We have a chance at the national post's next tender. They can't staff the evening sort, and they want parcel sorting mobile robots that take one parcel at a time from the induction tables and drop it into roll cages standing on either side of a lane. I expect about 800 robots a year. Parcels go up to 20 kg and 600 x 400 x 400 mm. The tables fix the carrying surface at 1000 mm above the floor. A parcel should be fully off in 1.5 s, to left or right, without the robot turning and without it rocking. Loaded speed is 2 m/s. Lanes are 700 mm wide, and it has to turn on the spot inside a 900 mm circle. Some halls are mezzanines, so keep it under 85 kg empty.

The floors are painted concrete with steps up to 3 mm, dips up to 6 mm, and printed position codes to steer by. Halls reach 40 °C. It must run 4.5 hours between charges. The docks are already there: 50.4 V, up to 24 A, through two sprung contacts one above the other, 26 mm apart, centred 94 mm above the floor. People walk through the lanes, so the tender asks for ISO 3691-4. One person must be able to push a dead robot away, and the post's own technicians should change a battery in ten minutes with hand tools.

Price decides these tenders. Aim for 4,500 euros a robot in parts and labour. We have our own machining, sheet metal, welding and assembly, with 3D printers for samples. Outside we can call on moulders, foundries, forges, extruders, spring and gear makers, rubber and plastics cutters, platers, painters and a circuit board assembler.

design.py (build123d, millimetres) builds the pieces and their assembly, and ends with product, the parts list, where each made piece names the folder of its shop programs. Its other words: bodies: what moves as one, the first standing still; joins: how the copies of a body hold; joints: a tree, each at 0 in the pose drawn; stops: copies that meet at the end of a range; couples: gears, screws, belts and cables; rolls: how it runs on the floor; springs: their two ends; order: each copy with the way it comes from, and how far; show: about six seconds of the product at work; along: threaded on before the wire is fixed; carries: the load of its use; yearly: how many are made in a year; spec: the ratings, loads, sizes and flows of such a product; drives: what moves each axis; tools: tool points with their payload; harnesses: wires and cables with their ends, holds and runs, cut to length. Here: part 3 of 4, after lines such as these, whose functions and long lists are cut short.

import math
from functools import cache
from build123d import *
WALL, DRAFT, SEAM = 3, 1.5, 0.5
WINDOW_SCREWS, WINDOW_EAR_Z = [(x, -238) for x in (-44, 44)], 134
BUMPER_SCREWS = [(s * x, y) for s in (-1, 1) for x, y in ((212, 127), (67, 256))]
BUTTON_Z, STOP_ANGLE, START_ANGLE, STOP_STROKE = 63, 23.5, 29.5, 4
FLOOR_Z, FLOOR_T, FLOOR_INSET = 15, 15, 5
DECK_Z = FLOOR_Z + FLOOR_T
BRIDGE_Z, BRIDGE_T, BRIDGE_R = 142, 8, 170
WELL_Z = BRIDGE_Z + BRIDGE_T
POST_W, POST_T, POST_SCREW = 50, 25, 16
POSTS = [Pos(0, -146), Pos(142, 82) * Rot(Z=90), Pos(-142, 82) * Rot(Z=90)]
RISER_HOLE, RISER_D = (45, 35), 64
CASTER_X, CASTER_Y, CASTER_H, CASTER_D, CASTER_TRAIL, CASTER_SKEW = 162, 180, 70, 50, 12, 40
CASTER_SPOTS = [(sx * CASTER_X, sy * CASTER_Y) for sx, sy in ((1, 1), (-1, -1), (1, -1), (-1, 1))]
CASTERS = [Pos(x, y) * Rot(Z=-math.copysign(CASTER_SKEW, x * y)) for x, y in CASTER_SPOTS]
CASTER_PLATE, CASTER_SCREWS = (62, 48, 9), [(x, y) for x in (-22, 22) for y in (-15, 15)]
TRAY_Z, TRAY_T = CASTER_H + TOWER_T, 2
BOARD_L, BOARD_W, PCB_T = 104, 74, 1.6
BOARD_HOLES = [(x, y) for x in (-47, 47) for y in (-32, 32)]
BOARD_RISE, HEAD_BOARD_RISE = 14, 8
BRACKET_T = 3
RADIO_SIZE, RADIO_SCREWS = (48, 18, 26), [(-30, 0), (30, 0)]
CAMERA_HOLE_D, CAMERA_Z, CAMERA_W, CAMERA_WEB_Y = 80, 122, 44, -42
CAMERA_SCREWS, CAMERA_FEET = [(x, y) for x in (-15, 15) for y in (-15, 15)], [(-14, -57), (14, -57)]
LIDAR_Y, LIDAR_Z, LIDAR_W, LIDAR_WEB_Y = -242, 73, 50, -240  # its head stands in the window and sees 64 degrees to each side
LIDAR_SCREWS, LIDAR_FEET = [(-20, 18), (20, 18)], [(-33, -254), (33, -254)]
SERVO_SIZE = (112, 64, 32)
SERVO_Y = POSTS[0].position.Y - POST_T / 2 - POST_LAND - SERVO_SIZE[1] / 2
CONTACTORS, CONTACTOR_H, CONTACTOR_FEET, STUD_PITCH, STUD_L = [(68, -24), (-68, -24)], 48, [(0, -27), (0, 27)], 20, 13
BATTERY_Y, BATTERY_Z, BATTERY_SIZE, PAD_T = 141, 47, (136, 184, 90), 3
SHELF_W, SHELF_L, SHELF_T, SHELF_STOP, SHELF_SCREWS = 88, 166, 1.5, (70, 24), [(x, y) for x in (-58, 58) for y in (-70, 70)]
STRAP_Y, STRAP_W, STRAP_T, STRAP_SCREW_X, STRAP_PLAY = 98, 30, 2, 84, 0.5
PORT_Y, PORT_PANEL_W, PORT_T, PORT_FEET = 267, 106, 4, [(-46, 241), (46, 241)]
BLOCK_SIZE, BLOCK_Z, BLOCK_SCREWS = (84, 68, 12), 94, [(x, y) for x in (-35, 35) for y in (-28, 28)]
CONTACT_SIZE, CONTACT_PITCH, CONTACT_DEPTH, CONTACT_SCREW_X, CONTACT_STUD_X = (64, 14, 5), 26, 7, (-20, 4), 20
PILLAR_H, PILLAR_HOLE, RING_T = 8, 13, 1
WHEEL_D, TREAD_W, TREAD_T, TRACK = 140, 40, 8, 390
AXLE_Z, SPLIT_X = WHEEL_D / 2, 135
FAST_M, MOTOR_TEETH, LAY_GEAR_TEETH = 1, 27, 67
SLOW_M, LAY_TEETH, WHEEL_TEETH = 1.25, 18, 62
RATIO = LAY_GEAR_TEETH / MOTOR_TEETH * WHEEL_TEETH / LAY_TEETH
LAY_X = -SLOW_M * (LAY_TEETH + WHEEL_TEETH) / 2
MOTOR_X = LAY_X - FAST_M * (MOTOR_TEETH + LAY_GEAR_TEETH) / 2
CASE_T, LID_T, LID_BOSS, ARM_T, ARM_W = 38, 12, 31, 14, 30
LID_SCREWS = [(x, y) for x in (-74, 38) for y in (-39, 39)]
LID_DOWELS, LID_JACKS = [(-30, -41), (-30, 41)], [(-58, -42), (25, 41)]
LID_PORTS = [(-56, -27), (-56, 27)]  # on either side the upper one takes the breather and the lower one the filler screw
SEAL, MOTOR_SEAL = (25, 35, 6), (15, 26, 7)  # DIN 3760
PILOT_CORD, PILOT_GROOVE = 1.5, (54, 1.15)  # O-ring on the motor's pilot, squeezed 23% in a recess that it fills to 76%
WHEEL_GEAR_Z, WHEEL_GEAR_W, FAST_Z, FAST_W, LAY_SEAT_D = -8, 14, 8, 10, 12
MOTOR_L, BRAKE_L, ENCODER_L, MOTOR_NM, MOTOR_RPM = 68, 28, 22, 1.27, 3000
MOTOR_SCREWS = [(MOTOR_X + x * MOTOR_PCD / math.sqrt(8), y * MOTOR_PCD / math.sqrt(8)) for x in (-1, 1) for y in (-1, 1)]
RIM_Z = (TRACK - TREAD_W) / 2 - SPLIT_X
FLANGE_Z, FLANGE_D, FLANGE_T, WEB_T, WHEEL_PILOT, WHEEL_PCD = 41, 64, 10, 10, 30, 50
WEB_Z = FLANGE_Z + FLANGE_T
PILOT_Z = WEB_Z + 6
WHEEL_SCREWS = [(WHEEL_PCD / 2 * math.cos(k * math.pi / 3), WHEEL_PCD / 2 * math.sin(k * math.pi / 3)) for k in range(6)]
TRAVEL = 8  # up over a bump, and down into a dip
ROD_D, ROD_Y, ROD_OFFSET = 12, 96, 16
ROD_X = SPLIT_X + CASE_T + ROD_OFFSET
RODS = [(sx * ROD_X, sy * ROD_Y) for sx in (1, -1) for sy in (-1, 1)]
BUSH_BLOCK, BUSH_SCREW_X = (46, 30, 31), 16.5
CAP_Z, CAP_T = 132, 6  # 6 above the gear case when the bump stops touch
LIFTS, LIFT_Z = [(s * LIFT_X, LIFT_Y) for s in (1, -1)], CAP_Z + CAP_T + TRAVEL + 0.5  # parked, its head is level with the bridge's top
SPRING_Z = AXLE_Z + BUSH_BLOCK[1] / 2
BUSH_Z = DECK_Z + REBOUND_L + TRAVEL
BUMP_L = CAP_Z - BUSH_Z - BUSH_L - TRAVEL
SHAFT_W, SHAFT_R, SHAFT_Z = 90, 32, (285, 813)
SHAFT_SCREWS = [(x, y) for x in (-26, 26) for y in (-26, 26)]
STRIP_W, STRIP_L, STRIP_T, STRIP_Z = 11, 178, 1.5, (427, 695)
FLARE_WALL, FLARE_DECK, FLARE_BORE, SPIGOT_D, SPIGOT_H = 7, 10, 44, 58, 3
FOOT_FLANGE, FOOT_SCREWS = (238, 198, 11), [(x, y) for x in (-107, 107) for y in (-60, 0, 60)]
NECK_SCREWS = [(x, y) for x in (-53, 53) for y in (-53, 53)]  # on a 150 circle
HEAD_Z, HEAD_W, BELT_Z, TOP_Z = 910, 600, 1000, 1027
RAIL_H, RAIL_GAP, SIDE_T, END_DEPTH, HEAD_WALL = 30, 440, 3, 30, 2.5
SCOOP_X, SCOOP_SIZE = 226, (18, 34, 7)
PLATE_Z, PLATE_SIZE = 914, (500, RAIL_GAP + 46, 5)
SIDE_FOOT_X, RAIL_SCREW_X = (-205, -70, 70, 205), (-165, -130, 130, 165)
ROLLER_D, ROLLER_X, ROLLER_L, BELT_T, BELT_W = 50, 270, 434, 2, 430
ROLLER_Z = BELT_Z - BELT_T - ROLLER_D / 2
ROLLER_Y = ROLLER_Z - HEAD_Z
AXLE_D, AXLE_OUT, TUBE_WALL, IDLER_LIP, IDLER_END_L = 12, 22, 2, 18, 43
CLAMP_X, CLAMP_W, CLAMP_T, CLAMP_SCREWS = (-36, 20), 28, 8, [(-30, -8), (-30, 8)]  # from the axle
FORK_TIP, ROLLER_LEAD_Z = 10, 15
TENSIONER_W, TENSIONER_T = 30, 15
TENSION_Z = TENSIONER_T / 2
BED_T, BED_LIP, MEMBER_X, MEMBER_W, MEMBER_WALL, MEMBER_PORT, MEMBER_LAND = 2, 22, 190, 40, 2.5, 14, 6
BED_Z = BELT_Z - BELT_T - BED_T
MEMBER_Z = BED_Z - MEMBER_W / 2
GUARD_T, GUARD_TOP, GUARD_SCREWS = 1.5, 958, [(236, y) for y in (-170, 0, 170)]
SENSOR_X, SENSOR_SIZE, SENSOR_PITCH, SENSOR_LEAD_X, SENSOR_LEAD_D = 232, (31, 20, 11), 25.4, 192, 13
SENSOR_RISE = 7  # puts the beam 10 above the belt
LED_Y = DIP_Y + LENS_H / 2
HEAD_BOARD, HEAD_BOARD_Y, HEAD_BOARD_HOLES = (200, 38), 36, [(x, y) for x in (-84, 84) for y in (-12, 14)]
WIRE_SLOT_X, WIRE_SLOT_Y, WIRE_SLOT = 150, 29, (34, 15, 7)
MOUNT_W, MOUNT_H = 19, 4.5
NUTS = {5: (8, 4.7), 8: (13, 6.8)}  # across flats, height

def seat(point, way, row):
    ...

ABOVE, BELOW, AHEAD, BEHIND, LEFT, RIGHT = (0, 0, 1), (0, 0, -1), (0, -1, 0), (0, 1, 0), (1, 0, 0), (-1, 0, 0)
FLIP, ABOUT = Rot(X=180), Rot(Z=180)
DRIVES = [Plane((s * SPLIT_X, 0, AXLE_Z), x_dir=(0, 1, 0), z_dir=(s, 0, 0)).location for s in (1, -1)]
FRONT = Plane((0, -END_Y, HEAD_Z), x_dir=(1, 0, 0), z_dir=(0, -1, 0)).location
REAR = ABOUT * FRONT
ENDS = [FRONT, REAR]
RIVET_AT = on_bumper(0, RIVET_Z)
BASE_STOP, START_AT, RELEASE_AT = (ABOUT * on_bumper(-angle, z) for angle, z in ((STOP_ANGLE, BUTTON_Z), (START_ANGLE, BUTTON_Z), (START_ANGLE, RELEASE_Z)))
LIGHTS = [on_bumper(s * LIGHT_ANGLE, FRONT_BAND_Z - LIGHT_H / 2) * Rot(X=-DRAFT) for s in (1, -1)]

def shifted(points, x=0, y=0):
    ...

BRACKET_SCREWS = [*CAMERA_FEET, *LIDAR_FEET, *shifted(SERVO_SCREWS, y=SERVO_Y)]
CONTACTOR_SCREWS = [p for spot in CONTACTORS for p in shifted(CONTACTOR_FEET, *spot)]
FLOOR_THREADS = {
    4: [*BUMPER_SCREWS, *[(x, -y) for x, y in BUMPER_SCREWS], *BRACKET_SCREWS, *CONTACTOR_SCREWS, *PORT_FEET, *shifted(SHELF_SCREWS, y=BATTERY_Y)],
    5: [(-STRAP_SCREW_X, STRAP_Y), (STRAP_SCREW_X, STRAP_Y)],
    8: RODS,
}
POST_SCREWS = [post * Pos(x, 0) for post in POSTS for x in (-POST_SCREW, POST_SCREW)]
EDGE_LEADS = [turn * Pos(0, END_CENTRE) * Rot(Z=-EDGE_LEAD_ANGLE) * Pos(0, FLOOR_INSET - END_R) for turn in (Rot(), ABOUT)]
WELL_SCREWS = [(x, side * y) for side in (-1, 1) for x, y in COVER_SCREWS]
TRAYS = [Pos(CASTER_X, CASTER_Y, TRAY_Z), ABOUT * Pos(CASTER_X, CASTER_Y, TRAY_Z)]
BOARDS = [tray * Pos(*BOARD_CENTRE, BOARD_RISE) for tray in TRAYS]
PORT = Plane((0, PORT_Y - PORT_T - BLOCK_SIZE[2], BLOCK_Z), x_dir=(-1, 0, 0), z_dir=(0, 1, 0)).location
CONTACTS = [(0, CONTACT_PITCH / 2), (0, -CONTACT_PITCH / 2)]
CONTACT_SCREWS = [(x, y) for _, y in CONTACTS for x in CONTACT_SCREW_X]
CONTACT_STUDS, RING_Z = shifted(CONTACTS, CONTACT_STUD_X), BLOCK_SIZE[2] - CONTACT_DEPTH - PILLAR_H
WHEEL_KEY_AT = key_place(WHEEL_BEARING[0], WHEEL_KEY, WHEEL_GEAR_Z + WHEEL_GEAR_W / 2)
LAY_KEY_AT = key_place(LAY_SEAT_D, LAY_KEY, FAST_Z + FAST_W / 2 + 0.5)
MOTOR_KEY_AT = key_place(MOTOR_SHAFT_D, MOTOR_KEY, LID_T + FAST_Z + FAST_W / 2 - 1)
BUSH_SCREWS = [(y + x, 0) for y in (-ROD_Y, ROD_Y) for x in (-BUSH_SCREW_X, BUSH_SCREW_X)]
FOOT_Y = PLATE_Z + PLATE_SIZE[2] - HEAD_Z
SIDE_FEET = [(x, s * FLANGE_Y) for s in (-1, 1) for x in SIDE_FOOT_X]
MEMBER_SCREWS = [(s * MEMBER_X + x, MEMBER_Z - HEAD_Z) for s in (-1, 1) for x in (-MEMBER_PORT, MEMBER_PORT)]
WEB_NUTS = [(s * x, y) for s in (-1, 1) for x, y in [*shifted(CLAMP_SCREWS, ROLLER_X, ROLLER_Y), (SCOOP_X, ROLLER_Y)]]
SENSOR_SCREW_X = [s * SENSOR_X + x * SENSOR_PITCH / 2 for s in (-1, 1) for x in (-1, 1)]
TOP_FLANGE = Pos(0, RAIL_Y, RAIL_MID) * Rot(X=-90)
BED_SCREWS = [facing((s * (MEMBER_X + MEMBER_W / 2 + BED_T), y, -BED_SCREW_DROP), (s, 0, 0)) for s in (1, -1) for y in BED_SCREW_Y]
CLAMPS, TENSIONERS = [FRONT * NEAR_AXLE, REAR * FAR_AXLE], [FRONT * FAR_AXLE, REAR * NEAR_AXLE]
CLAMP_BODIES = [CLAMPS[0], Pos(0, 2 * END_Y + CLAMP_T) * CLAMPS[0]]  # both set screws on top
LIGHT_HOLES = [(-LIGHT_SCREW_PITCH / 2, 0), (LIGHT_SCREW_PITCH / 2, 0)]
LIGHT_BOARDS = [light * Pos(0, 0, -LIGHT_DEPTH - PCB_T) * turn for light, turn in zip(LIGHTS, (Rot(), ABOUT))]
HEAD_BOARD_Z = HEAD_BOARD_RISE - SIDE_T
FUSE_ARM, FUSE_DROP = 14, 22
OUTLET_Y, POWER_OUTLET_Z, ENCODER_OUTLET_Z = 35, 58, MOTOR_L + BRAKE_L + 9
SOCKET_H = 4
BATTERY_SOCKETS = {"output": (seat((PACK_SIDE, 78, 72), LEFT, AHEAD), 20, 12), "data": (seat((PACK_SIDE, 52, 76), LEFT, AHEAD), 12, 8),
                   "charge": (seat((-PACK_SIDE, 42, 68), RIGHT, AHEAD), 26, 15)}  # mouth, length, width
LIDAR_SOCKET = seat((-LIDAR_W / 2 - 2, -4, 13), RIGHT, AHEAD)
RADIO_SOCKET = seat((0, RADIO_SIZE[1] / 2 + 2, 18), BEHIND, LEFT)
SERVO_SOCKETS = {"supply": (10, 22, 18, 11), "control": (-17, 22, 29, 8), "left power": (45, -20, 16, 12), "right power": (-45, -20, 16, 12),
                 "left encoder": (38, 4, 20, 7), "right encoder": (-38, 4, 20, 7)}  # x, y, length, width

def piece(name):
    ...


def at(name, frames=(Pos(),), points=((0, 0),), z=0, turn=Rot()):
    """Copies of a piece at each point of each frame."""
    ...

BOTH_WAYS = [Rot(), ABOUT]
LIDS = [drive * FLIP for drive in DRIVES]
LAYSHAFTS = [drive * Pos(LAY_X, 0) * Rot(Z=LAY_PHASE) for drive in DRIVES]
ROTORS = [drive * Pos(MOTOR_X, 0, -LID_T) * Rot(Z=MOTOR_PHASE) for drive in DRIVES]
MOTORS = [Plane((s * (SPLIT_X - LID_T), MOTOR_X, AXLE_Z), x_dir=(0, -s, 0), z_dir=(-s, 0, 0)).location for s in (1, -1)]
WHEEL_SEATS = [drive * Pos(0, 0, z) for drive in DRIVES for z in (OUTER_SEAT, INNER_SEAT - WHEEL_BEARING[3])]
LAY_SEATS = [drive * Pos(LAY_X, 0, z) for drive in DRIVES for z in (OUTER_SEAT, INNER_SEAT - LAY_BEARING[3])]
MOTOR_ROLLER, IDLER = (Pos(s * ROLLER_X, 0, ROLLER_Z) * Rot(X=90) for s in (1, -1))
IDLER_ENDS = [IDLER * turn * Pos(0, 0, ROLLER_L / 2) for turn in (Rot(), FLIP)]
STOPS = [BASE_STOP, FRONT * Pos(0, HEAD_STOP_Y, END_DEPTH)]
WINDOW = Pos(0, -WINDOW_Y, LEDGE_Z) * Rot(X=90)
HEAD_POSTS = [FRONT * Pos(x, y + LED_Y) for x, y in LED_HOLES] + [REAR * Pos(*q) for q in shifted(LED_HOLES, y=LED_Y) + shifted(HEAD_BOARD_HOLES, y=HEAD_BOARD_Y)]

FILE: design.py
STUDS = [(x + dx, y) for x, y in CONTACTORS for dx in (-STUD_PITCH / 2, STUD_PITCH / 2)]
DOCK_FUSE = Pos(*STUDS[2], DECK_Z + CONTACTOR_H + RING_T + NUTS[5][1])  # between two nuts, so that the charging current's joint stands alone
POST_FACE, PLATE_TOP = POSTS[1].position.X - POST_T / 2, PLATE_Z + PLATE_SIZE[2]
TIES = {  # the copy that carries the mount, its place, and the bundle's diameter
    "coil post": ("Frame post-2", seat((POST_FACE, 82, 60), RIGHT, AHEAD), 4),
    "contactor post": ("Frame post-2", seat((POST_FACE, 82, 88), RIGHT, AHEAD), 9.5),
    "link post": ("Frame post-2", seat((POST_FACE, 82, 128), RIGHT, AHEAD), 8),
    "charge post": ("Frame post-3", seat((-POST_FACE, 82, BLOCK_Z), LEFT, AHEAD), 12),
    "charge tower": ("Caster tower-4", CASTERS[3] * seat((2, -10, TRAY_Z), ABOVE, (-3, -2, 0)), 12),
    "radio post": ("Frame post-1", seat((15, -146 - POST_T / 2, 112), AHEAD, LEFT), 3),
    "supply post": ("Frame post-1", seat((POST_W / 2, -146, 130), LEFT, AHEAD), 9.5),
    "coil left": ("Floor plate-1", seat((50, 36, DECK_Z), ABOVE, RIGHT), 3.5),
    "coil right": ("Floor plate-1", seat((-50, 36, DECK_Z), ABOVE, RIGHT), 3.5),
    "light right": ("Lidar bracket-1", seat((-15, LIDAR_WEB_Y - BRACKET_T, 52), AHEAD, LEFT), 2.5),
    "light left": ("Lidar bracket-1", seat((15, LIDAR_WEB_Y - BRACKET_T, 52), AHEAD, LEFT), 2.5),
    "supply bridge": ("Column bridge-1", seat((42, -60, BRIDGE_Z), BELOW, (-1, -4, 0)), 9.5),
    "supply rear": ("Column bridge-1", seat((84, 16, BRIDGE_Z), BELOW, (-1, -2, 0)), 9.5),
    "link rear": ("Column bridge-1", seat((104, -18, BRIDGE_Z), BELOW, (-1, -2, 0)), 8),
    "link middle": ("Column bridge-1", seat((-20, -56, BRIDGE_Z), BELOW, RIGHT), 8),
    "link bridge": ("Column bridge-1", seat((-112, -96, BRIDGE_Z), BELOW, (-1, -3, 0)), 8),
    "camera bridge": ("Column bridge-1", seat((-86, -100, BRIDGE_Z), BELOW, BEHIND), 3),
    "column bridge": ("Column bridge-1", seat((84, 105, BRIDGE_Z), BELOW, AHEAD), 8),
    "column head": ("Head plate-1", seat((-108, 44, PLATE_TOP), ABOVE, (-2, 1, 0)), 8),
    "column slot": ("Head plate-1", seat((-166, 165, PLATE_TOP), ABOVE, BEHIND), 8),
    "cross rear": ("Head plate-1", seat((WIRE_SLOT_X, 176, PLATE_TOP), ABOVE, AHEAD), 3.5),
    "cross middle": ("Head plate-1", seat((WIRE_SLOT_X, 30, PLATE_TOP), ABOVE, AHEAD), 3.5),
    "cross front": ("Head plate-1", seat((WIRE_SLOT_X, -116, PLATE_TOP), ABOVE, AHEAD), 3.5),
    "roller": ("Side plate-2", REAR * seat((-190, 44, 0), ABOVE, RIGHT), 5.5),
    "left parcel": ("Side plate-2", REAR * seat((-158, 60, 0), ABOVE, RIGHT), 2.5),
    "right parcel": ("Side plate-2", REAR * seat((158, 60, 0), ABOVE, LEFT), 2.5),
}

if __name__ == "__main__":
    assembly = Compound(children=[
        Pos(0, 0, FLOOR_Z) * piece("Floor plate"),  # Floor plate-1
        *at("Caster tower", CASTERS, z=DECK_Z),  # Caster tower
        *at("Frame post", POSTS, z=DECK_Z),  # Frame post
        Pos(0, 0, BRIDGE_Z) * piece("Column bridge"),  # Column bridge-1
        *at("Bridge screw", POST_SCREWS, z=WELL_Z),  # Bridge screw
        *at("Bridge dowel", POSTS[1:], z=BRIDGE_Z - 9),  # Bridge dowel
        *at("Caster plate", CASTERS),  # Caster plate
        *at("Caster fork", points=CASTER_SPOTS),  # Caster fork
        *at("Caster wheel", points=shifted(CASTER_SPOTS, y=CASTER_TRAIL), z=CASTER_D / 2, turn=Rot(Y=90)),  # Caster wheel
        *at("Tray screw", CASTERS[:2], CASTER_SCREWS, TRAY_Z + TRAY_T),  # Tray screw
        *at("Caster screw", CASTERS[2:], CASTER_SCREWS, TRAY_Z),  # Caster screw

        *at("Drive carrier", DRIVES),  # Drive carrier
        *at("Gear lid", LIDS),  # Gear lid
        *at("Lid screw", DRIVES, LID_SCREWS, -LID_T, FLIP),  # Lid screw
        *at("Filler screw", [lid * Pos(*port) for lid, port in zip(LIDS, LID_PORTS[::-1])], z=LID_T),  # Filler screw
        *at("Breather", [lid * Pos(*port) for lid, port in zip(LIDS, LID_PORTS)], z=LID_T),  # Breather
        *at("Lid dowel", DRIVES, LID_DOWELS, -8.5),  # Lid dowel
        *at("Wheel bearing inner", WHEEL_SEATS),  # Wheel bearing inner
        *at("Wheel bearing outer", WHEEL_SEATS),  # Wheel bearing outer
        *at("Lay bearing inner", LAY_SEATS),  # Lay bearing inner
        *at("Lay bearing outer", LAY_SEATS),  # Lay bearing outer
        *at("Shaft seal", DRIVES, z=CASE_T - SEAL[2]),  # Shaft seal
        *at("Wheel shaft", DRIVES),  # Wheel shaft
        *at("Wheel key", DRIVES, turn=WHEEL_KEY_AT),  # Wheel key
        *at("Wheel gear", DRIVES, z=WHEEL_GEAR_Z),  # Wheel gear
        *at("Gear spacer", DRIVES, z=WHEEL_GEAR_Z + WHEEL_GEAR_W),  # Gear spacer
        *at("Shaft washer", WHEEL_SEATS[1::2], turn=FLIP),  # Shaft washer
        *at("Shaft screw", WHEEL_SEATS[1::2], z=-2, turn=FLIP),  # Shaft screw
        *at("Layshaft", LAYSHAFTS),  # Layshaft
        *at("Lay key", LAYSHAFTS, turn=LAY_KEY_AT),  # Lay key
        *at("Lay gear", LAYSHAFTS, z=FAST_Z),  # Lay gear
        *at("Motor stator", MOTORS),  # Motor stator
        *at("Motor seal", MOTORS, z=-3),  # Motor seal
        *at("Pilot O-ring", MOTORS, z=-PILOT_GROOVE[1] / 2),  # Pilot O-ring
        *at("Motor brake", MOTORS, z=MOTOR_L),  # Motor brake
        *at("Motor encoder", MOTORS, z=MOTOR_L + BRAKE_L),  # Motor encoder
        *at("Motor rotor", ROTORS),  # Motor rotor
        *at("Motor key", ROTORS, turn=MOTOR_KEY_AT),  # Motor key
        *at("Motor pinion", ROTORS, z=LID_T + FAST_Z - 1),  # Motor pinion
        *at("Motor screw", DRIVES, MOTOR_SCREWS, -LID_T - 8, FLIP),  # Motor screw
        *at("Wheel hub", DRIVES, z=RIM_Z),  # Wheel hub
        *at("Tyre", DRIVES, z=RIM_Z),  # Tyre
        *at("Wheel screw", DRIVES, WHEEL_SCREWS, WEB_Z + WEB_T),  # Wheel screw
        *at("Hub cap", DRIVES, z=RIM_Z + TREAD_W),  # Hub cap
        *at("Hub cap screw", DRIVES, z=PILOT_Z + WALL),  # Hub cap screw

        *at("Bush block", DRIVES, [(-ROD_Y, 0), (ROD_Y, 0)], CASE_T),  # Bush block
        *at("Bush screw", DRIVES, BUSH_SCREWS, CASE_T + BUSH_BLOCK[2]),  # Bush screw
        *at("Ball bush", points=RODS, z=BUSH_Z),  # Ball bush
        *at("Guide rod", points=RODS, z=DECK_Z),  # Guide rod
        *at("Rebound stop", points=RODS, z=DECK_Z),  # Rebound stop
        *at("Bump stop", points=RODS, z=CAP_Z - BUMP_L),  # Bump stop
        *at("Suspension spring", points=RODS, z=SPRING_Z),  # Suspension spring
        *at("Suspension cap", BOTH_WAYS, [(ROD_X, 0)], CAP_Z),  # Suspension cap
        *at("Cap nut", points=RODS, z=CAP_Z + CAP_T),  # Cap nut
        *at("Lift screw", points=LIFTS, z=LIFT_Z),  # Lift screw

        *at("Board tray", TRAYS),  # Board tray
        *at("Tray standoff", BOARDS, BOARD_HOLES, -BOARD_RISE),  # Tray standoff
        BOARDS[0] * piece("Power board"),  # Power board-1
        BOARDS[1] * piece("Controller board"),  # Controller board-1
        *at("Board screw", BOARDS, BOARD_HOLES, PCB_T),  # Board screw
        Pos(0, 0, DECK_Z) * piece("Camera bracket"),  # Camera bracket-1
        Pos(0, 0, CAMERA_Z) * piece("Floor camera"),  # Floor camera-1
        *at("Camera screw", points=CAMERA_SCREWS, z=CAMERA_Z + BRACKET_T),  # Camera screw
        Pos(0, 0, DECK_Z) * piece("Lidar bracket"),  # Lidar bracket-1
        Pos(0, LIDAR_Y, LIDAR_Z) * piece("Lidar"),  # Lidar-1
        *at("Lidar screw", points=shifted(LIDAR_SCREWS, y=LIDAR_Y), z=LIDAR_Z - BRACKET_T, turn=FLIP),  # Lidar screw
        Pos(0, SERVO_Y, DECK_Z) * piece("Servo drive"),  # Servo drive-1
        *at("Contactor", points=CONTACTORS, z=DECK_Z),  # Contactor
        *at("Stud nut", points=STUDS, z=DECK_Z + CONTACTOR_H + RING_T),  # Stud nut
        DOCK_FUSE * piece("Dock fuse"),  # Dock fuse-1
        DOCK_FUSE * Pos(0, 0, RING_T) * piece("Stud nut"),  # Stud nut-5
        *at("Deck screw", points=BRACKET_SCREWS, z=DECK_Z + BRACKET_T),  # Deck screw
        *at("Deck screw", points=CONTACTOR_SCREWS, z=DECK_Z + PORT_T),  # Deck screw
        CASTERS[2] * Pos(0, 0, TRAY_Z) * piece("Radio"),  # Radio-1
        *at("Radio screw", CASTERS[2:3], RADIO_SCREWS, TRAY_Z + 2),  # Radio screw
        Pos(0, BATTERY_Y, DECK_Z) * piece("Battery shelf"),  # Battery shelf-1
        *at("Shelf screw", points=shifted(SHELF_SCREWS, y=BATTERY_Y), z=DECK_Z + SHELF_T),  # Shelf screw
        Pos(0, BATTERY_Y, BATTERY_Z - PAD_T) * piece("Battery pad"),  # Battery pad-1
        Pos(0, BATTERY_Y, BATTERY_Z) * piece("Battery"),  # Battery-1
        Pos(0, STRAP_Y, DECK_Z) * piece("Battery strap"),  # Battery strap-1
        *at("Strap screw", points=FLOOR_THREADS[5], z=DECK_Z + STRAP_T),  # Strap screw
        Pos(0, 0, DECK_Z) * piece("Rear panel"),  # Rear panel-1
        Pos(0, PORT_Y - PORT_T, DECK_Z + PORT_T) * piece("Battery cushion"),  # Battery cushion-1
        *at("Hatch screw", points=PORT_FEET, z=DECK_Z + PORT_T),  # Hatch screw
        PORT * piece("Charge block"),  # Charge block-1
        *at("Charge contact", [PORT], CONTACTS, BLOCK_SIZE[2] - CONTACT_DEPTH),  # Charge contact
        *at("Contact screw", [PORT], CONTACT_SCREWS, turn=FLIP),  # Contact screw
        *at("Contact stud", [PORT], CONTACT_STUDS, BLOCK_SIZE[2] - CONTACT_DEPTH + CONTACT_SIZE[2]),  # Contact stud
        *at("Contact nut", [PORT], CONTACT_STUDS, BLOCK_SIZE[2] - CONTACT_DEPTH, FLIP),  # Contact nut
        *at("Terminal nut", [PORT], CONTACT_STUDS, RING_Z - RING_T, FLIP),  # Terminal nut
        *at("Block screw", [PORT], BLOCK_SCREWS, turn=FLIP),  # Block screw

        Pos() * piece("Front bumper"),  # Front bumper-1
        Pos() * piece("Rear bumper"),  # Rear bumper-1
        *at("Bumper screw", BOTH_WAYS, BUMPER_SCREWS, DECK_Z + WALL),  # Bumper screw
        *at("Safety edge", BOTH_WAYS),  # Safety edge
        *at("Base lens", LIGHTS),  # Base lens
        *at("Base light board", LIGHT_BOARDS),  # Base light board
        *at("Light screw", LIGHT_BOARDS, LIGHT_HOLES, turn=FLIP),  # Light screw
        *at("Stop button", STOPS),  # Stop button
        *at("Stop knob", STOPS),  # Stop knob
        STOPS[0] * Pos(0, 0, -WALL - 0.25) * FLIP * piece("Stop nut"),  # Stop nut-1
        STOPS[1] * Pos(0, 0, -HEAD_WALL) * FLIP * piece("Stop nut"),  # Stop nut-2
        START_AT * piece("Start button"),  # Start button-1
        RELEASE_AT * piece("Release button"),  # Release button-1
        *at("Start nut", [START_AT, RELEASE_AT], z=-WALL - 0.08, turn=FLIP),  # Start nut
        Pos() * piece("Front cover"),  # Front cover-1
        RIVET_AT * piece("Nose rivet"),  # Nose rivet-1
        Pos() * piece("Rear cover"),  # Rear cover-1
        *at("Cover screw", points=WELL_SCREWS, z=WELL_Z + WALL),  # Cover screw
        WINDOW * piece("Window surround"),  # Window surround-1
        *at("Window screw", points=WINDOW_SCREWS, z=WINDOW_EAR_Z - 2.55, turn=FLIP),  # Window screw
        Pos(0, 0, WELL_Z + WALL) * piece("Top panel"),  # Top panel-1

        Pos(0, 0, WELL_Z) * piece("Lower flare"),  # Lower flare-1
        Pos(0, 0, SHAFT_Z[0]) * piece("Column shaft"),  # Column shaft-1
        Pos(0, 0, PLATE_Z) * FLIP * piece("Upper flare"),  # Upper flare-1
        *at("Column screw", points=SHAFT_SCREWS, z=SHAFT_Z[0] - FLARE_DECK, turn=FLIP),  # Column screw
        *at("Column screw", points=SHAFT_SCREWS, z=SHAFT_Z[1] + FLARE_DECK),  # Column screw
        *at("Column strip", [turn * Rot(X=90) for turn in BOTH_WAYS], [(0, z) for z in STRIP_Z], SHAFT_W / 2 - STRIP_T),  # Column strip
        *at("Foot screw", points=FOOT_SCREWS, z=WELL_Z + FOOT_FLANGE[2]),  # Foot screw

        Pos(0, 0, PLATE_Z) * piece("Head plate"),  # Head plate-1
        *at("Neck screw", points=NECK_SCREWS, z=PLATE_Z + PLATE_SIZE[2]),  # Neck screw
        *at("Side plate", ENDS),  # Side plate
        *at("Web nut", ENDS, WEB_NUTS, -SIDE_T, FLIP),  # Web nut
        *at("Foot nut", points=SIDE_FEET, z=HEAD_Z + FOOT_Y + SIDE_T),  # Foot nut
        *at("Side screw", points=SIDE_FEET, z=PLATE_Z, turn=FLIP),  # Side screw
        *at("Cross member", BOTH_WAYS, [(MEMBER_X, 0)], MEMBER_Z, Rot(X=90)),  # Cross member
        *at("Member screw", ENDS, MEMBER_SCREWS),  # Member screw
        Pos(0, 0, BED_Z) * piece("Slider bed"),  # Slider bed-1
        *at("Bed screw", [Pos(0, 0, BED_Z) * place for place in BED_SCREWS]),  # Bed screw
        MOTOR_ROLLER * piece("Roller stator"),  # Roller stator-1
        MOTOR_ROLLER * piece("Roller shell"),  # Roller shell-1
        *at("Axle clamp", CLAMP_BODIES),  # Axle clamp
        *at("Clamp screw", CLAMPS, CLAMP_SCREWS, CLAMP_T),  # Clamp screw
        *at("Set screw", CLAMP_BODIES, [(0, AXLE_D / 2 + 9)], CLAMP_T / 2, Rot(X=-90)),  # Set screw
        IDLER * piece("Idler axle"),  # Idler axle-1
        IDLER * Pos(0, 0, IDLER_LIP - ROLLER_L / 2) * piece("Idler tube"),  # Idler tube-1
        *at("Idler end", IDLER_ENDS),  # Idler end
        *at("Idler bearing inner", IDLER_ENDS, turn=FLIP),  # Idler bearing inner
        *at("Idler bearing outer", IDLER_ENDS, turn=FLIP),  # Idler bearing outer
        *at("Idler spacer", IDLER_ENDS),  # Idler spacer
        *at("Tensioner", TENSIONERS),  # Tensioner
        *at("Tensioner screw", TENSIONERS, CLAMP_SCREWS, TENSIONER_T),  # Tensioner screw
        *at("Tension screw", TENSIONERS, [(CLAMP_X[1], 0)], TENSION_Z, Rot(Y=90)),  # Tension screw
        Pos(0, 0, ROLLER_Z) * piece("Belt"),  # Belt-1
        *at("Edge guard", BOTH_WAYS, z=PLATE_Z),  # Edge guard
        *at("Guard screw", BOTH_WAYS, GUARD_SCREWS, PLATE_Z - GUARD_T, FLIP),  # Guard screw

        *at("Head standoff", HEAD_POSTS, z=-SIDE_T),  # Head standoff
        *at("Head light board", ENDS, [(0, LED_Y)], HEAD_BOARD_Z),  # Head light board
        REAR * Pos(0, HEAD_BOARD_Y, HEAD_BOARD_Z) * piece("Head board"),  # Head board-1
        *at("Head board screw", HEAD_POSTS, z=HEAD_BOARD_Z + PCB_T),  # Head board screw
        *at("Parcel sensor", [REAR * TOP_FLANGE], [(-SENSOR_X, 0), (SENSOR_X, 0)], SENSOR_RISE),  # Parcel sensor
        *at("Sensor screw", [REAR * TOP_FLANGE], [(x, 0) for x in SENSOR_SCREW_X], SENSOR_RISE + SENSOR_SIZE[2]),  # Sensor screw
        *at("Sensor standoff", [REAR * TOP_FLANGE], [(x, 0) for x in SENSOR_SCREW_X], -SIDE_T),  # Sensor standoff
        *at("Top rail", ENDS, turn=TOP_FLANGE),  # Top rail
        *at("Rail screw", [end * TOP_FLANGE for end in ENDS], [(x, 0) for x in RAIL_SCREW_X], -SIDE_T, FLIP),  # Rail screw
        FRONT * piece("Head front cover"),  # Head front cover-1
        REAR * piece("Head rear cover"),  # Head rear cover-1
        *at("Head lens", ENDS),  # Head lens
        *at("End screw", ENDS, [(-SCOOP_X, ROLLER_Y), (SCOOP_X, ROLLER_Y)], END_DEPTH - SCOOP_SIZE[2]),  # End screw
        *at("Tie mount", [place for _, place, _ in TIES.values()]),  # Tie mount
        Pos(*RISER_HOLE, BRIDGE_Z) * piece("Bridge grommet"),  # Bridge grommet-1
        Pos(0, 0, PLATE_Z) * piece("Plate grommet"),  # Plate grommet-1
        *at("Slot grommet", ENDS, [(-WIRE_SLOT_X, WIRE_SLOT_Y), (WIRE_SLOT_X, WIRE_SLOT_Y)], -SIDE_T),  # Slot grommet
        *at("Sensor grommet", [REAR * TOP_FLANGE], [(-SENSOR_LEAD_X, 0), (SENSOR_LEAD_X, 0)], -SIDE_T),  # Sensor grommet
    ])


# Order of assembly. Screws, studs and guide rods that go into metal take medium threadlocker.
# Those that touch ABS, PC or PC-ABS (cover, bumper, end, hub cap, radio and lidar screws) go in dry with a nylon locking patch instead: threadlocker cracks these plastics.
# Each gear lid goes on with anaerobic flange sealant, and the case takes 40 g of NLGI 00 gear grease through its filler.
# A long M6 screw in the lift screw's thread draws each cap down on its springs until the nuts start. The lift screws have a nylon locking patch instead of threadlocker.
# Each wheel comes out through its arch. The top panel is lifted by its notch and slid up the column, which frees the covers' screws.
# With the rear cover off, the rear panel is unplugged and lifts out after two screws; the unplugged battery then slides out over the bumper.
# The belt is worked off forward, slack, once the front head cover and side plate are off. Its tension screws have a nylon locking patch.

SIDES = {1: "left", 2: "right"}


def some(name, count, batch=1):
    """The names of a batch of copies."""
    return [f"{name}-{(batch - 1) * count + k + 1}" for k in range(count)]


def put(copies, way=None, travel=60):
    step = {"put": [copies] if isinstance(copies, str) else copies}
    return step | {"from": tuple(way), "travel": travel} if way else step


def group(name, steps, way, travel):
    return [{"group": name, "steps": steps}, put("@" + name, way, travel)]


def rings(name, k):
    return [f"{name} inner-{k}", f"{name} outer-{k}"]


def normal(place, sign=1):
    return tuple(Plane(place).z_dir * sign)


def mounts(*hosts):
    return [put(f"Tie mount-{k}", normal(place), 20) for k, (host, place, _) in enumerate(TIES.values(), 1) if host.startswith(hosts)]


def drive_steps(k):
    out, inside = (LEFT, RIGHT) if k == 1 else (RIGHT, LEFT)
    side = SIDES[k]
    return [
        put(f"Drive carrier-{k}"), put(some("Lid dowel", 2, k), inside),
        put(rings("Wheel bearing", 2 * k - 1), inside), put(f"Shaft seal-{k}", out),
        put(f"Wheel shaft-{k}", out, 80), put(f"Gear spacer-{k}", inside),  # a sleeve backs the inner ring as the shaft is pressed in
        {"put": [f"Wheel key-{k}"], "path": [(0, 8, 0), (inside[0] * 50, 0, 0)]},
        *group(f"{side} gears", [put(f"Layshaft-{k}"), put(f"Lay key-{k}", normal(LAYSHAFTS[k - 1] * LAY_KEY_AT), 20), put(f"Lay gear-{k}", out),
                                 put(rings("Lay bearing", 2 * k - 1), out), put(rings("Lay bearing", 2 * k), inside),
                                 put(f"Wheel gear-{k}", BEHIND)], inside, 70),  # layshaft and wheel gear slide in together, in mesh
        put(rings("Wheel bearing", 2 * k), inside),  # pressed by its inner ring, with the shaft standing on its flange
        put(f"Shaft washer-{k}", inside), put(f"Shaft screw-{k}", inside), put(f"Gear lid-{k}", inside), put(some("Lid screw", 4, k), inside),
        *group(f"{side} motor", [put([f"Motor {part}-{k}" for part in ("stator", "rotor", "seal", "brake", "encoder")]), put(f"Pilot O-ring-{k}", out),
                                 put(f"Motor key-{k}", normal(ROTORS[k - 1] * MOTOR_KEY_AT)), put(f"Motor pinion-{k}", out)], inside, 70),
        put(some("Motor screw", 4, k), inside, 140), put([f"Filler screw-{k}", f"Breather-{k}"], inside),
        *[step for n in (2 * k - 1, 2 * k) for step in group(f"bush {n}", [put(f"Bush block-{n}"), put(f"Ball bush-{n}", ABOVE)], out, 50)],
        put(some("Bush screw", 4, k), out),
        *group(f"{side} wheel", [put(f"Wheel hub-{k}"), put(f"Tyre-{k}", out)], out, 60),  # the tyre is moulded onto the primed hub, not slid on
        put(some("Wheel screw", 6, k), out), put(f"Hub cap-{k}", out), put(f"Hub cap screw-{k}", out),
    ]


def light_steps(k):
    back = normal(LIGHTS[k - 1], -1)
    return group(f"light {k}", [put(f"Base lens-{k}"), put(f"Base light board-{k}", back), put(some("Light screw", 2, k), back)], ABOVE, 40)


def side_plate_steps(k):
    inside = BEHIND if k == 1 else AHEAD
    steps = [put(f"Side plate-{k}"), put(some("Web nut", 6, k), inside), put(some("Foot nut", 4, k), ABOVE, 20), put(some("Slot grommet", 2, k), inside, 20)]
    if k == 1:
        return steps + [put(some("Head standoff", 2), inside)]
    return steps + [put(some("Head standoff", 8)[2:], inside), put(some("Sensor standoff", 4), BELOW, 20), put(some("Sensor grommet", 2), ABOVE, 20)]


IDLER_STEPS = [
    put("Idler tube-1"), put("Idler end-1", AHEAD), put("Idler end-2", BEHIND), put(rings("Idler bearing", 1), AHEAD), put(rings("Idler bearing", 2), BEHIND),
    put("Idler axle-1", AHEAD, 480), put("Idler spacer-1", AHEAD), put("Idler spacer-2", BEHIND),
]
CONVEYOR_STEPS = [
    *side_plate_steps(2), put(some("Cross member", 2), AHEAD), put(some("Member screw", 4, 2), BEHIND),
    put("Slider bed-1", ABOVE), put(some("Bed screw", 3), LEFT, 100), put(some("Bed screw", 3, 2), RIGHT, 100),
    put(["Roller stator-1", "Roller shell-1"], LEFT), *group("idler", IDLER_STEPS, RIGHT, 60),
    {"put": ["Belt-1"], "in_place": "threaded"},  # worked on slack from the front, with the idler pushed in, until its guide drops into the grooves
    *group("front side plate", side_plate_steps(1), AHEAD, 60), put(some("Member screw", 4), AHEAD),
    *[step for k, way in ((1, AHEAD), (2, BEHIND)) for step in (
        {"put": [f"Axle clamp-{k}"], "path": [(-FORK_TIP - AXLE_D, 0, 0), (0, 40 * way[1], 0)]},
        put(f"Tensioner-{k}", way), put(some("Clamp screw", 2, k) + some("Tensioner screw", 2, k), way))],
    put(some("Set screw", 2), ABOVE), put(some("Tension screw", 2), RIGHT),
    put("Head light board-1", AHEAD), put(some("Head board screw", 2), AHEAD),
    put(["Head light board-2", "Head board-1"], BEHIND), put(some("Head board screw", 8)[2:], BEHIND),
    put(some("Parcel sensor", 2), ABOVE), put(some("Sensor screw", 4), ABOVE), *mounts("Side plate"),
]
COLUMN_STEPS = [
    put("Column shaft-1"), put(some("Column strip", 2), AHEAD), put(some("Column strip", 2, 2), BEHIND),
    put("Lower flare-1", BELOW), put(some("Column screw", 4), BELOW, 180), put("Upper flare-1", ABOVE), put(some("Column screw", 4, 2), ABOVE, 150),
]
PORT_STEPS = [put("Charge block-1"), put(some("Charge contact", 2), BEHIND), put(some("Contact screw", 4) + some("Contact stud", 2), AHEAD),
              put(some("Contact nut", 2), AHEAD), put("Rear panel-1", BEHIND), put(some("Block screw", 4), AHEAD), put("Battery cushion-1", AHEAD), put(some("Terminal nut", 2), AHEAD)]
REAR_BUMPER_STEPS = [
    put("Rear bumper-1"), put(["Stop button-1", "Stop knob-1"], normal(STOPS[0])), put("Stop nut-1", normal(STOPS[0], -1)),
    put("Start button-1", normal(START_AT)), put("Start nut-1", normal(START_AT, -1)),
    put("Release button-1", normal(RELEASE_AT)), put("Start nut-2", normal(RELEASE_AT, -1)),
]
ORDER = [
    put("Floor plate-1"), put(some("Frame post", 3), ABOVE), put(some("Caster tower", 4), ABOVE, 130), *mounts("Floor plate", "Caster tower"),
    *[put([f"Caster {part}-{k}" for part in ("plate", "fork", "wheel")], BELOW, 80) for k in range(1, 5)],
    *[step for k in SIDES for step in group(f"tray {k}", [put(f"Board tray-{k}"), put(some("Tray standoff", 4, k), BELOW)], ABOVE, 90)],
    put(some("Tray screw", 8) + some("Caster screw", 8), ABOVE, 90),
    put(some("Guide rod", 4), ABOVE, 130), put(some("Rebound stop", 4), ABOVE, 130),
    *[step for k, side in SIDES.items() for step in group(f"{side} drive", drive_steps(k), ABOVE, 160)],
    put(some("Suspension spring", 4), ABOVE, 80),
    *[step for k, side in SIDES.items() for step in group(f"{side} cap", [put(f"Suspension cap-{k}"), put(some("Bump stop", 2, k), BELOW)], ABOVE, 80)],
    put(some("Cap nut", 4), ABOVE), put(some("Lift screw", 2), ABOVE),
    *group("camera", [put("Camera bracket-1"), put("Floor camera-1", BEHIND, 80), put(some("Camera screw", 4), ABOVE)], ABOVE, 130),
    put(["Servo drive-1", *some("Contactor", 2)], ABOVE, 130),
    *group("lidar", [put("Lidar bracket-1"), put("Lidar-1", ABOVE), put(some("Lidar screw", 2), BELOW), *mounts("Lidar bracket")], ABOVE, 130),
    *mounts("Frame post"), put(some("Deck screw", 12), ABOVE, 130),
    put(["Power board-1", "Controller board-1", "Radio-1"], ABOVE, 80), put(some("Board screw", 8) + some("Radio screw", 2), ABOVE, 80),
    put(some("Stud nut", 2, 2), ABOVE, 80), put("Dock fuse-1", ABOVE), put("Stud nut-5", ABOVE, 80),

    put("Battery shelf-1", ABOVE, 130), put(some("Shelf screw", 4), ABOVE, 130), put("Battery pad-1", ABOVE, 130),
    put("Battery strap-1", ABOVE, 130), put(some("Strap screw", 2), ABOVE, 130),
    put("Safety edge-1", AHEAD, 100), put("Safety edge-2", BEHIND, 100),
    {"group": "front bumper", "steps": [put("Front bumper-1"), *light_steps(1), *light_steps(2)]}, {"put": ["@front bumper"], "path": [(0, -5, 0), (0, 0, 150)]},
    *group("rear bumper", REAR_BUMPER_STEPS, ABOVE, 150), put(some("Bumper screw", 8), ABOVE, 130),
    put(some("Stud nut", 2), ABOVE, 80), put(some("Bridge dowel", 2), ABOVE),
    *group("bridge", [put("Column bridge-1"), put("Bridge grommet-1", ABOVE), *mounts("Column bridge")], ABOVE, 60), put(some("Bridge screw", 6), ABOVE),
    *group("column", COLUMN_STEPS, ABOVE, 60), put(some("Foot screw", 6), ABOVE),
    put("Battery-1", BEHIND, 250), *group("hatch", PORT_STEPS, ABOVE, 130), put(some("Hatch screw", 2), ABOVE, 130),
    *group("front cover", [put("Front cover-1"), put("Window surround-1", BEHIND, 50), put(some("Window screw", 2), BELOW, 110)], ABOVE, 900),
    put("Nose rivet-1", normal(RIVET_AT)), {"put": ["Rear cover-1"], "path": [(0, 0, 115), (0, 300, 0)]}, put(some("Cover screw", 8), ABOVE), put("Top panel-1", ABOVE, 800),
    put("Head plate-1", ABOVE), put("Plate grommet-1", ABOVE), *mounts("Head plate"), put(some("Neck screw", 4), ABOVE),
    *group("conveyor", CONVEYOR_STEPS, ABOVE, 60), put(some("Side screw", 8), BELOW),
    put(some("Edge guard", 2), BELOW), put(some("Guard screw", 6), BELOW), put(some("Top rail", 2), ABOVE), put(some("Rail screw", 8), BELOW, 110),
    *group("head front", [put("Head front cover-1"), put("Head lens-1", BEHIND), put(["Stop button-2", "Stop knob-2"], AHEAD), put("Stop nut-2", BEHIND)], AHEAD, 60),
    *group("head rear", [put("Head rear cover-1"), put("Head lens-2", AHEAD)], BEHIND, 60),
    put(some("End screw", 2), AHEAD), put(some("End screw", 2, 2), BEHIND),
]


# Bodies, joins and joints

BODIES = {"frame": [], "belt roller": ["Roller shell-1"], "idler": ["Idler tube-1", *some("Idler end", 2), *some("Idler bearing outer", 2)]}
JOINTS = [{"name": name, "type": "hinge", "on": "frame", "moves": name, "at": (x, 0, ROLLER_Z), "axis": BEHIND} for name, x in (("belt roller", ROLLER_X), ("idler", -ROLLER_X))]
COUPLES = [{"follows": "idler", "drive": "belt roller", "between": ["Idler tube-1", "Roller shell-1"], "belt": "Belt-1"}]
DRIVEN = [{"joint": "belt roller", "by": ["Roller stator-1", "Roller shell-1"], "rated": 2.5, "peak": 5, "speed": 380 * 6, "brake": False}]
END_STOPS, SPRINGS = [], []
JOINS = [
    *[[name, "Floor plate-1", "weld"] for name in some("Caster tower", 4) + some("Frame post", 3)],  # MIG fillets: 4 outside the towers' legs, 8 along the posts' wide faces
    *[[f"Bridge dowel-{k}", f"Frame post-{k + 1}", "press"] for k in SIDES],
    *[[name, "Column shaft-1", "glue"] for name in some("Column strip", 4)],
    *[[name, "Side plate-1", "press"] for name in some("Head standoff", 2)],
    *[[name, "Side plate-2", "press"] for name in some("Head standoff", 8)[2:] + some("Sensor standoff", 4)],
    *[[f"Tie mount-{k}", host, "glue"] for k, (host, _, _) in enumerate(TIES.values(), 1)],
    ["Battery pad-1", "Battery shelf-1", "glue"], *[[name, "Floor plate-1", "glue"] for name in some("Safety edge", 2)],
    ["Head lens-1", "Head front cover-1", "glue"], ["Head lens-2", "Head rear cover-1", "glue"],
    ["Battery cushion-1", "Rear panel-1", "glue"], ["Nose rivet-1", "Front cover-1", "snap"], ["Top panel-1", "Front cover-1", "snap"], ["Top panel-1", "Rear cover-1", "snap"],
]
for k, side in SIDES.items():
    x, carrier = TRACK / 2 * (1 if k == 1 else -1), f"{side} carrier"
    each = lambda counts: [copy for name, count in counts.items() for copy in some(name, count, k)]
    BODIES[carrier] = each({"Drive carrier": 1, "Gear lid": 1, "Lid screw": 4, "Filler screw": 1, "Lid dowel": 2, "Wheel bearing outer": 2, "Lay bearing outer": 2, "Shaft seal": 1,
                            "Breather": 1, "Lift screw": 1, "Pilot O-ring": 1, "Motor seal": 1, "Motor stator": 1, "Motor brake": 1, "Motor encoder": 1, "Motor screw": 4, "Bush block": 2, "Ball bush": 2, "Bush screw": 4})
    BODIES[f"{side} wheel"] = each({"Wheel shaft": 1, "Wheel key": 1, "Wheel gear": 1, "Gear spacer": 1, "Shaft washer": 1, "Shaft screw": 1, "Wheel bearing inner": 2,
                                    "Wheel hub": 1, "Tyre": 1, "Wheel screw": 6, "Hub cap": 1, "Hub cap screw": 1})
    BODIES[f"{side} layshaft"] = each({"Layshaft": 1, "Lay key": 1, "Lay gear": 1, "Lay bearing inner": 2})
    BODIES[f"{side} rotor"] = each({"Motor rotor": 1, "Motor key": 1, "Motor pinion": 1})
    JOINTS.append({"name": f"{side} suspension", "type": "slide", "on": "frame", "moves": carrier, "at": (*RODS[2 * k - 1], AXLE_Z), "axis": ABOVE, "range": [-TRAVEL, TRAVEL]})
    JOINTS += [{"name": f"{side} {part}", "type": "hinge", "on": carrier, "moves": f"{side} {part}", "at": (x, y, AXLE_Z), "axis": LEFT}
               for part, y in (("wheel", 0), ("layshaft", LAY_X), ("rotor", MOTOR_X))]
    COUPLES += [{"follows": f"{side} layshaft", "drive": f"{side} wheel", "ratio": -WHEEL_TEETH / LAY_TEETH, "between": [f"Layshaft-{k}", f"Wheel gear-{k}"]},
                {"follows": f"{side} rotor", "drive": f"{side} layshaft", "ratio": -LAY_GEAR_TEETH / MOTOR_TEETH, "between": [f"Motor pinion-{k}", f"Lay gear-{k}"]}]
    rated = round(0.94 * MOTOR_NM * RATIO, 1)
    DRIVEN.append({"joint": f"{side} wheel", "by": [f"Motor stator-{k}", f"Motor rotor-{k}"], "rated": rated, "peak": 2 * rated, "speed": round(6 * MOTOR_RPM / RATIO), "brake": True})
    END_STOPS += [{"joint": f"{side} suspension", "at": end, "between": [f"Ball bush-{2 * k}", f"{name}-{2 * k}"]} for end, name in ((TRAVEL, "Bump stop"), (-TRAVEL, "Rebound stop"))]
    JOINS.append([f"Wheel bearing outer-{2 * k - 1}", f"Drive carrier-{k}", "press"])
    for n in (2 * k - 1, 2 * k):
        SPRINGS.append({"copy": f"Suspension spring-{n}", "from": [carrier, (*RODS[n - 1], SPRING_Z)], "to": ["frame", (*RODS[n - 1], CAP_Z)]})
        JOINS += [[f"{a}-{n}", f"{b}-{k}", "press"] for a, b in (("Wheel bearing inner", "Wheel shaft"), ("Lay bearing inner", "Layshaft"), ("Lid dowel", "Drive carrier"))]
        JOINS += [[f"Ball bush-{n}", f"Bush block-{n}", "glue"], [f"Bump stop-{n}", f"Suspension cap-{k}", "glue"], [f"Rebound stop-{n}", "Floor plate-1", "glue"]]
    JOINS += [[f"{a}-{k}", f"{b}-{k}", "press"] for a, b in (("Shaft seal", "Drive carrier"), ("Lay gear", "Layshaft"), ("Idler bearing outer", "Idler end"))]
    JOINS.append([f"Motor pinion-{k}", f"Motor rotor-{k}", "glue"])  # keyed, and set in retaining compound like the ball bushes
    JOINS += [[name, f"Side plate-{k}", "press"] for name in some("Web nut", 6, k) + some("Foot nut", 4, k)]
    JOINS += [[name, f"Board tray-{k}", "press"] for name in some("Tray standoff", 4, k)]
    JOINS += [[f"Tyre-{k}", f"Wheel hub-{k}", "overmould"], [f"Base lens-{k}", "Front bumper-1", "glue"],
              [f"Idler end-{k}", "Idler tube-1", "press"]]
for k, (name, place) in enumerate(zip(("base stop", "head stop"), STOPS), 1):
    BODIES[name] = [f"Stop knob-{k}"]
    JOINTS.append({"name": name, "type": "slide", "on": "frame", "moves": name, "at": tuple(place.position), "axis": normal(place, -1), "range": [0, STOP_STROKE]})  # it also latches, and is turned to release
for k, (x, y) in enumerate(CASTER_SPOTS, 1):
    BODIES[f"caster fork {k}"], BODIES[f"caster wheel {k}"] = [f"Caster fork-{k}"], [f"Caster wheel-{k}"]
    JOINTS += [{"name": f"caster swivel {k}", "type": "hinge", "on": "frame", "moves": f"caster fork {k}", "at": (x, y, CASTER_H - 10), "axis": ABOVE},
               {"name": f"caster wheel {k}", "type": "hinge", "on": f"caster fork {k}", "moves": f"caster wheel {k}", "at": (x, y + CASTER_TRAIL, CASTER_D / 2), "axis": LEFT}]


# Wiring

COLUMN_NETS = "BELT +24V CANH S1A S2A GND SAFE_A CANL S1B S2B"
LINK_NETS = "+24V GND CANH CANL S1C S1D S2C S2D SAFE_A SAFE_B DRIVE_COIL CHARGE_COIL VM_SENSE DOCK_SENSE VIN RELEASE"
LIDAR_NETS = "+24V GND LIDAR_A LIDAR_B CLEAR_A FAR NEAR CREEP DROPPED CLEAR_B"
RADIO_NETS = "+5V GND RADIO_TX RADIO_RX NC"  # the empty fifth way tells its plug from the camera's
SOCKETS = {  # title, kind and the nets from pin 1 on (NC: none); every XT plug has minus on pin 1 and plus on pin 2
    "Power board": {
        "J1": ("battery", "terminal", "GND BAT"), "J2": ("contactor", "terminal", "VM VBAT"), "J3": ("servo supply", "terminal", "GND VM"),
        "J4": ("column", "Micro-Fit", COLUMN_NETS), "J5": ("controller", "PH", LINK_NETS), "J6": ("base stop", "PH", "S1 S1A GND S2A"),
        "J7": ("buttons", "PH", "WAKE GND ARMED RESTART +24V RELEASE"), "J8": ("coils", "XH", "+24V DRIVE_HELD +24V CHARGE_COIL DOCK_IN"),
        "J9": ("battery data", "PH", "CANH CANL WAKE"), "J10": ("rear edge", "XH", "S1B S1C S2B S2C"),
    },
    "Controller board": {
        "J1": ("power board", "PH", LINK_NETS), "J2": ("camera", "PH", "+24V GND CAM_A CAM_B"), "J3": ("servo control", "PH", "CANH CANL GND SS1_A SS1_B RELEASE FAR NEAR GND VIN"),
        "J4": ("radio", "PH", RADIO_NETS), "J5": ("lidar", "PHD", LIDAR_NETS), "J6": ("left light", "PH", "+24V LEFT_LIGHT"),
        "J7": ("right light", "PH", "+24V RIGHT_LIGHT"), "J8": ("front edge", "XH", "S1C S1D S2C S2D"),
    },
    "Head board": {
        "J1": ("column", "Micro-Fit side", COLUMN_NETS), "J2": ("roller", "Micro-Fit side", "GND +5V HALL_A HALL_B HALL_C W V U"),
        "J3": ("head front", "PH", "S1A S1B S2A S2B +24V FRONT_LIGHT"), "J4": ("rear light", "PH", "+24V REAR_LIGHT"),
        "J5": ("left parcel", "PH", "+24V GND PARCEL_L"), "J6": ("right parcel", "PH", "+24V GND PARCEL_R"),
    },
    "Head light board": {"J1": ("light", "PH side", "+24V LIGHT")},
    "Base light board": {"J1": ("light", "PH", "+24V LIGHT")},
}

COLOURS = "white yellow green blue orange violet grey brown pink turquoise".split()


def socket(board, ref, k=1):
    return {"board": f"{board}-{k}", "ref": ref, "keyed": f"its label reads {ref}"}


def nets_of(board, ref):
    return SOCKETS[board][ref][2].split()


def end_at(copy, by, place, **more):
    """A plug, terminal or lead that leaves along the place's Z, with its pins along X."""
    plane = Plane(place)
    return {"on": copy, "by": by, "at": tuple(plane.origin), "out": tuple(plane.z_dir), "row": tuple(plane.x_dir), **more}


def wires(nets, a, b, size, amps=0.05, first=(1, 1)):
    colour = lambda k, net: "black" if net == "GND" else "red" if net[0] == "+" or "BAT" in net or net == "VM" else COLOURS[k % len(COLOURS)]
    return [[net, f"{a}.{first[0] + k}", f"{b}.{first[1] + k}", f"{size} {colour(first[0] + k - 1, net)}", amps] for k, net in enumerate(nets)]


def harness(name, after, ends, runs, leads, forks={}):
    """Each run is (cover, way); the tie mounts that it names become its holds. What is tied to the loose bridge is plugged once that is on."""
    ties, later = {}, {"after": BRIDGE_ON} if after == BRIDGE_READY else {}
    ends = {key: end | later for key, end in ends.items()}
    for k, (key, (host, place, bundle)) in enumerate(TIES.items(), 1):
        if any(key in way for _, way in runs):
            ties[key] = {"tie": f"Tie mount-{k}", "at": within(place, 0, 0, MOUNT_H + bundle / 2), "along": tuple(Plane(place).x_dir)}
            ties[key] |= {} if host == "Column bridge-1" else later
    return {"name": name, "after": after, "ends": ends, "holds": ties | {key: {"at": spot, "along": way} for key, (spot, way) in forks.items()},
            "runs": [{"via": way, "cover": cover} if cover else way for cover, way in runs], "wires": leads}


def lead(name, after, source, far, way, size="AWG26", amps=0.05, cover="twisted", nets=None, **plug):
    """A harness from a board's socket to one other end, pin for pin."""
    return harness(name, after, {"a": socket(*source) | plug, "b": far}, [(cover, ["a", *way, "b"])], wires(nets or nets_of(*source), "a", "b", size, amps))


def within(frame, *point):
    return tuple((frame * Pos(*point)).position)


def servo_end(name, by):
    return end_at("Servo drive-1", by, Pos(0, SERVO_Y, DECK_Z + SERVO_SIZE[2] + SOCKET_H) * Pos(*SERVO_SOCKETS[name][:2]))


def battery_end(name, by):
    return end_at("Battery-1", by, Pos(0, BATTERY_Y, BATTERY_Z) * BATTERY_SOCKETS[name][0], after=HATCH_ON)


def studs_end(k):
    x, y = CONTACTORS[k - 1]
    pins = {str(n): (*stud, DECK_Z + CONTACTOR_H) for n, stud in enumerate(STUDS[2 * k - 2:2 * k], 1)}
    return {"on": f"Contactor-{k}", "by": "ring M5", "at": (x, y, DECK_Z + CONTACTOR_H), "out": BEHIND, "row": ABOVE, "pins": pins}


def coil_end(k):
    x, y = CONTACTORS[k - 1]
    return end_at(f"Contactor-{k}", "lead", seat((x, y + 20, DECK_Z + 18), BEHIND, LEFT), pitch=1.5)


def contact_end(k):
    return {"on": f"Contact stud-{k}", "by": "ring M5", "at": within(PORT, *CONTACT_STUDS[k - 1], RING_Z), "out": RIGHT, "row": AHEAD}


def edge_end(k):
    return end_at(f"Safety edge-{k}", "lead", EDGE_LEADS[k - 1] * seat((0, 0, FLOOR_Z + FLOOR_T / 2), BEHIND, LEFT), pitch=1.5)


def hatch_plug(way, mate):
    """One half of the pair at which the hatch is unplugged."""
    return {"by": "XT90", "at": (-108, 219, 94), "out": (way, way, 0), "row": ABOVE, "mates": mate, "after": HATCH_ON, "keyed": "its label reads PORT"}


def motor_leads(k):
    s, side, y, z = 1 if k == 1 else -1, SIDES[k], MOTOR_X - 10, AXLE_Z + OUTLET_Y
    power = end_at(f"Motor stator-{k}", "lead", seat((s * (SPLIT_X - LID_T - POWER_OUTLET_Z), y, z), AHEAD, LEFT), pitch=2.4)
    code = end_at(f"Motor encoder-{k}", "lead", seat((s * (SPLIT_X - LID_T - ENCODER_OUTLET_Z + 2), y, z), AHEAD, LEFT), pitch=1.1)
    return [
        harness(f"{side} motor", BASE_READY, {"a": power, "b": servo_end(f"{side} power", "Mini-Fit 2x3") | {"amps": 13}},  # high-current contacts
                [(None, ["a", 145, (s * 56, -186, 106), "b"])],
                wires(["U", "V", "W"], "a", "b", "AWG16 silicone", 10) + wires(["FRAME", "BRAKE+", "BRAKE-"], "a", "b", "AWG20 silicone", 0.3, (4, 4))),
        harness(f"{side} encoder", BASE_READY, {"a": code, "b": servo_end(f"{side} encoder", "JST PH 8")}, [("twisted", ["a", 115, (s * 36, -160, 102), "b"])],
                wires("+5V GND A+ A- B+ B- Z+ Z-".split(), "a", "b", "AWG26 flex")),
    ]


def light_nets(source):
    return ["+24V", nets_of(*source)[-1] + ">LIGHT"]


def light_lead(name, after, source, board, k, way):
    return lead(name, after, source, socket(board, "J1", k), way, nets=light_nets(source))


PB, CB, HB = "Power board", "Controller board", "Head board"
BASE_READY, BUMPERS_ON, BRIDGE_ON, HATCH_ON, HEAD_ON = "Strap screw-2", "Bumper screw-8", "Bridge screw-6", "Hatch screw-2", "Side screw-8"
BRIDGE_READY = mounts("Column bridge")[-1]["put"][0]

# Rails
#   BAT     battery, 50.4 V, limited to 20 A by its BMS
#   VM      from BAT by a 20 A fuse (VBAT) and the drive contactor, 16 A: the dual servo drive; precharged from BELT before the contactor closes
#   BELT    from BAT by a 5 A fuse and a soft-starting switch, 3 A: the head board's bridge, through the column
#   +DOCK   the dock's contact, 24 A: the pack's charge port (30 A fuse) by the charge contactor
#   VIN     from BAT or +DOCK, each by a 2 A fuse and a diode: the 24 V converter and the servo drive's logic, so the dock wakes a flat robot
#   +24V    converter on the power board, 1 A: boards, relays, camera, lidar, lights, parcel sensors, contactor coils
#   SAFE_A and SAFE_B  +24V through one stop relay each, 0.1 A: the servo drive's two stop inputs, the belt's gate supply (A) and its switch (B)
#   +5V and +3V3  made on the controller and the head board, 1 A: logic, radio, Hall sensors
# Static from the belt drains through the screwed metal of head, column and frame, and the casters' conductive wheels.
# Loads and inputs
#   wheel motors and their brakes: servo drive, by "left motor" and "right motor"; encoders by "left encoder" and "right encoder"
#   motor roller and its Hall sensors: head board, by "roller"; parcel sensors by "left parcel" and "right parcel"
#   camera, lidar and radio: controller, by the harnesses of those names; contactor coils: controller, by "link" and "coils"
# Stops
#   Both stop buttons and both safety edges lie in both channels. A channel that opens stays off until the start button is pressed.
#   The belt is cut at once. The servo drive ramps down at 1.5 m/s2, then takes off torque and sets the brakes; VM drops after 3 s.
#   Each of the lidar's two outputs feeds a relay of its own, in one of the drive's stop inputs; a broken or grounded wire drops it.
#   The lidar turns them on again only once both relays have dropped (DROPPED).
#   The controller pulls one of FAR, NEAR and CREEP low to pick the field; any other pattern turns both outputs off, which is the test at each start.
#   The drive reads FAR and NEAR as its speed limit: FAR 2.5 m/s with a field of 2.6 m, NEAR 1 m/s with 0.6 m, and otherwise, or in reverse, 0.1 m/s of travel.
#   CREEP has no field beyond the bumper, so that the robot can back off, turn away and dock, guarded by the edges.
# Pushing
#   The release button latches: at a standstill the drive then lifts both brakes from its logic supply, and stays off until the button is let out.
#   Without power, the top panel is lifted and both lift screws are turned in 12 turns: the tyres rise 3.5 and the robot rolls on its casters.
# Belt
HARNESSES = [
    lead("battery", BASE_READY, (PB, "J1"), battery_end("output", "XT60"), [88, (120, 236, 112)], "AWG12 silicone", 20, None),
    lead("battery data", BASE_READY, (PB, "J9"), battery_end("data", "JST PH 3"), [52, (94, 197, 118)]),
    lead("contactor", BASE_READY, (PB, "J2"), studs_end(1), [48, "contactor post", 118, (104, 48, 82), (80, 26, 80)], "AWG12 silicone", 16, None),
    harness("coils", BASE_READY, {"a": socket(PB, "J8"), "drive": coil_end(1), "charge": coil_end(2),
                                  "dock": end_at("Dock fuse-1", "lead", DOCK_FUSE * Pos(-FUSE_ARM, 0, -FUSE_DROP) * FLIP)},
            [("twisted", ["a", 105, (142, 124, 108), (130, 118, 72), "coil post", 60, "fork"]), (None, ["fork", 55, "drive"]),
             ("twisted", ["fork", 50, "coil left", 103, (0, 41, 37), "coil right"]), (None, ["coil right", 65, (-74, 22, 44), "charge"]),
             (None, ["coil right", 108, (-88, 22, 36), (-92, -12, 38), "dock"])],
            wires(nets_of(PB, "J8")[:2], "a", "drive", "AWG24", 0.1) + wires(nets_of(PB, "J8")[2:4], "a", "charge", "AWG24", 0.1, (3, 1))
            + wires(nets_of(PB, "J8")[4:], "a", "dock", "AWG24", 1, (5, 1)),
            {"fork": ((95, 36, 46), RIGHT)}),
    harness("port", "Battery cushion-1", {"plus": contact_end(1), "minus": contact_end(2), "plug": hatch_plug(1, "charge.plug")},
            [(None, ["plus", 70, "plug"]), (None, ["minus", 70, "plug"])],
            [["GND", "minus.1", "plug.1", "6 mm2 silicone black", 24], ["+DOCK", "plus.1", "plug.2", "6 mm2 silicone red", 24]]),
    harness("charge", "Deck screw-12", {"plug": hatch_plug(-1, "port.plug"), "studs": studs_end(2), "pack": battery_end("charge", "XT90")},
            [(None, ["plug", 49, "charge tower", 72, "fork"]), (None, ["fork", 82, "pack"]), (None, ["fork", 43, "charge post", 120, (-92, 40, 90), "studs"])],
            [["GND", "plug.1", "pack.1", "6 mm2 silicone black", 24], ["+DOCK", "plug.2", "studs.1", "6 mm2 silicone red", 24],
             ["+CHARGE", "studs.2", "pack.2", "6 mm2 silicone red", 24]],
            {"fork": ((-119, 124, 98), AHEAD)}),
    *motor_leads(1), *motor_leads(2),
    lead("servo control", BASE_READY, (CB, "J3"), servo_end("control", "JST XH 10"), [135, (-58, -162, 128), (-22, -179, 112)], "AWG24", 0.4),
    lead("lidar", BASE_READY, (CB, "J5"), end_at("Lidar-1", "JST GH 10", Pos(0, LIDAR_Y, LIDAR_Z) * LIDAR_SOCKET), [120, (-74, -206, 122), (-68, -238, 98)], amps=0.15),
    lead("radio", BASE_READY, (CB, "J4"), end_at("Radio-1", "JST GH 4", CASTERS[2] * Pos(0, 0, TRAY_Z) * RADIO_SOCKET),
         [110, (-56, -168, 121), "radio post", 150, (90, -158, 108)], amps=0.3, nets=nets_of(CB, "J4")[:4]),
    lead("base stop", BUMPERS_ON, (PB, "J6"), end_at("Stop button-1", "JST XH 4", STOPS[0] * seat((0, 10.5, -20), BEHIND, LEFT)), [78, (145, 214, 118)], "AWG24"),
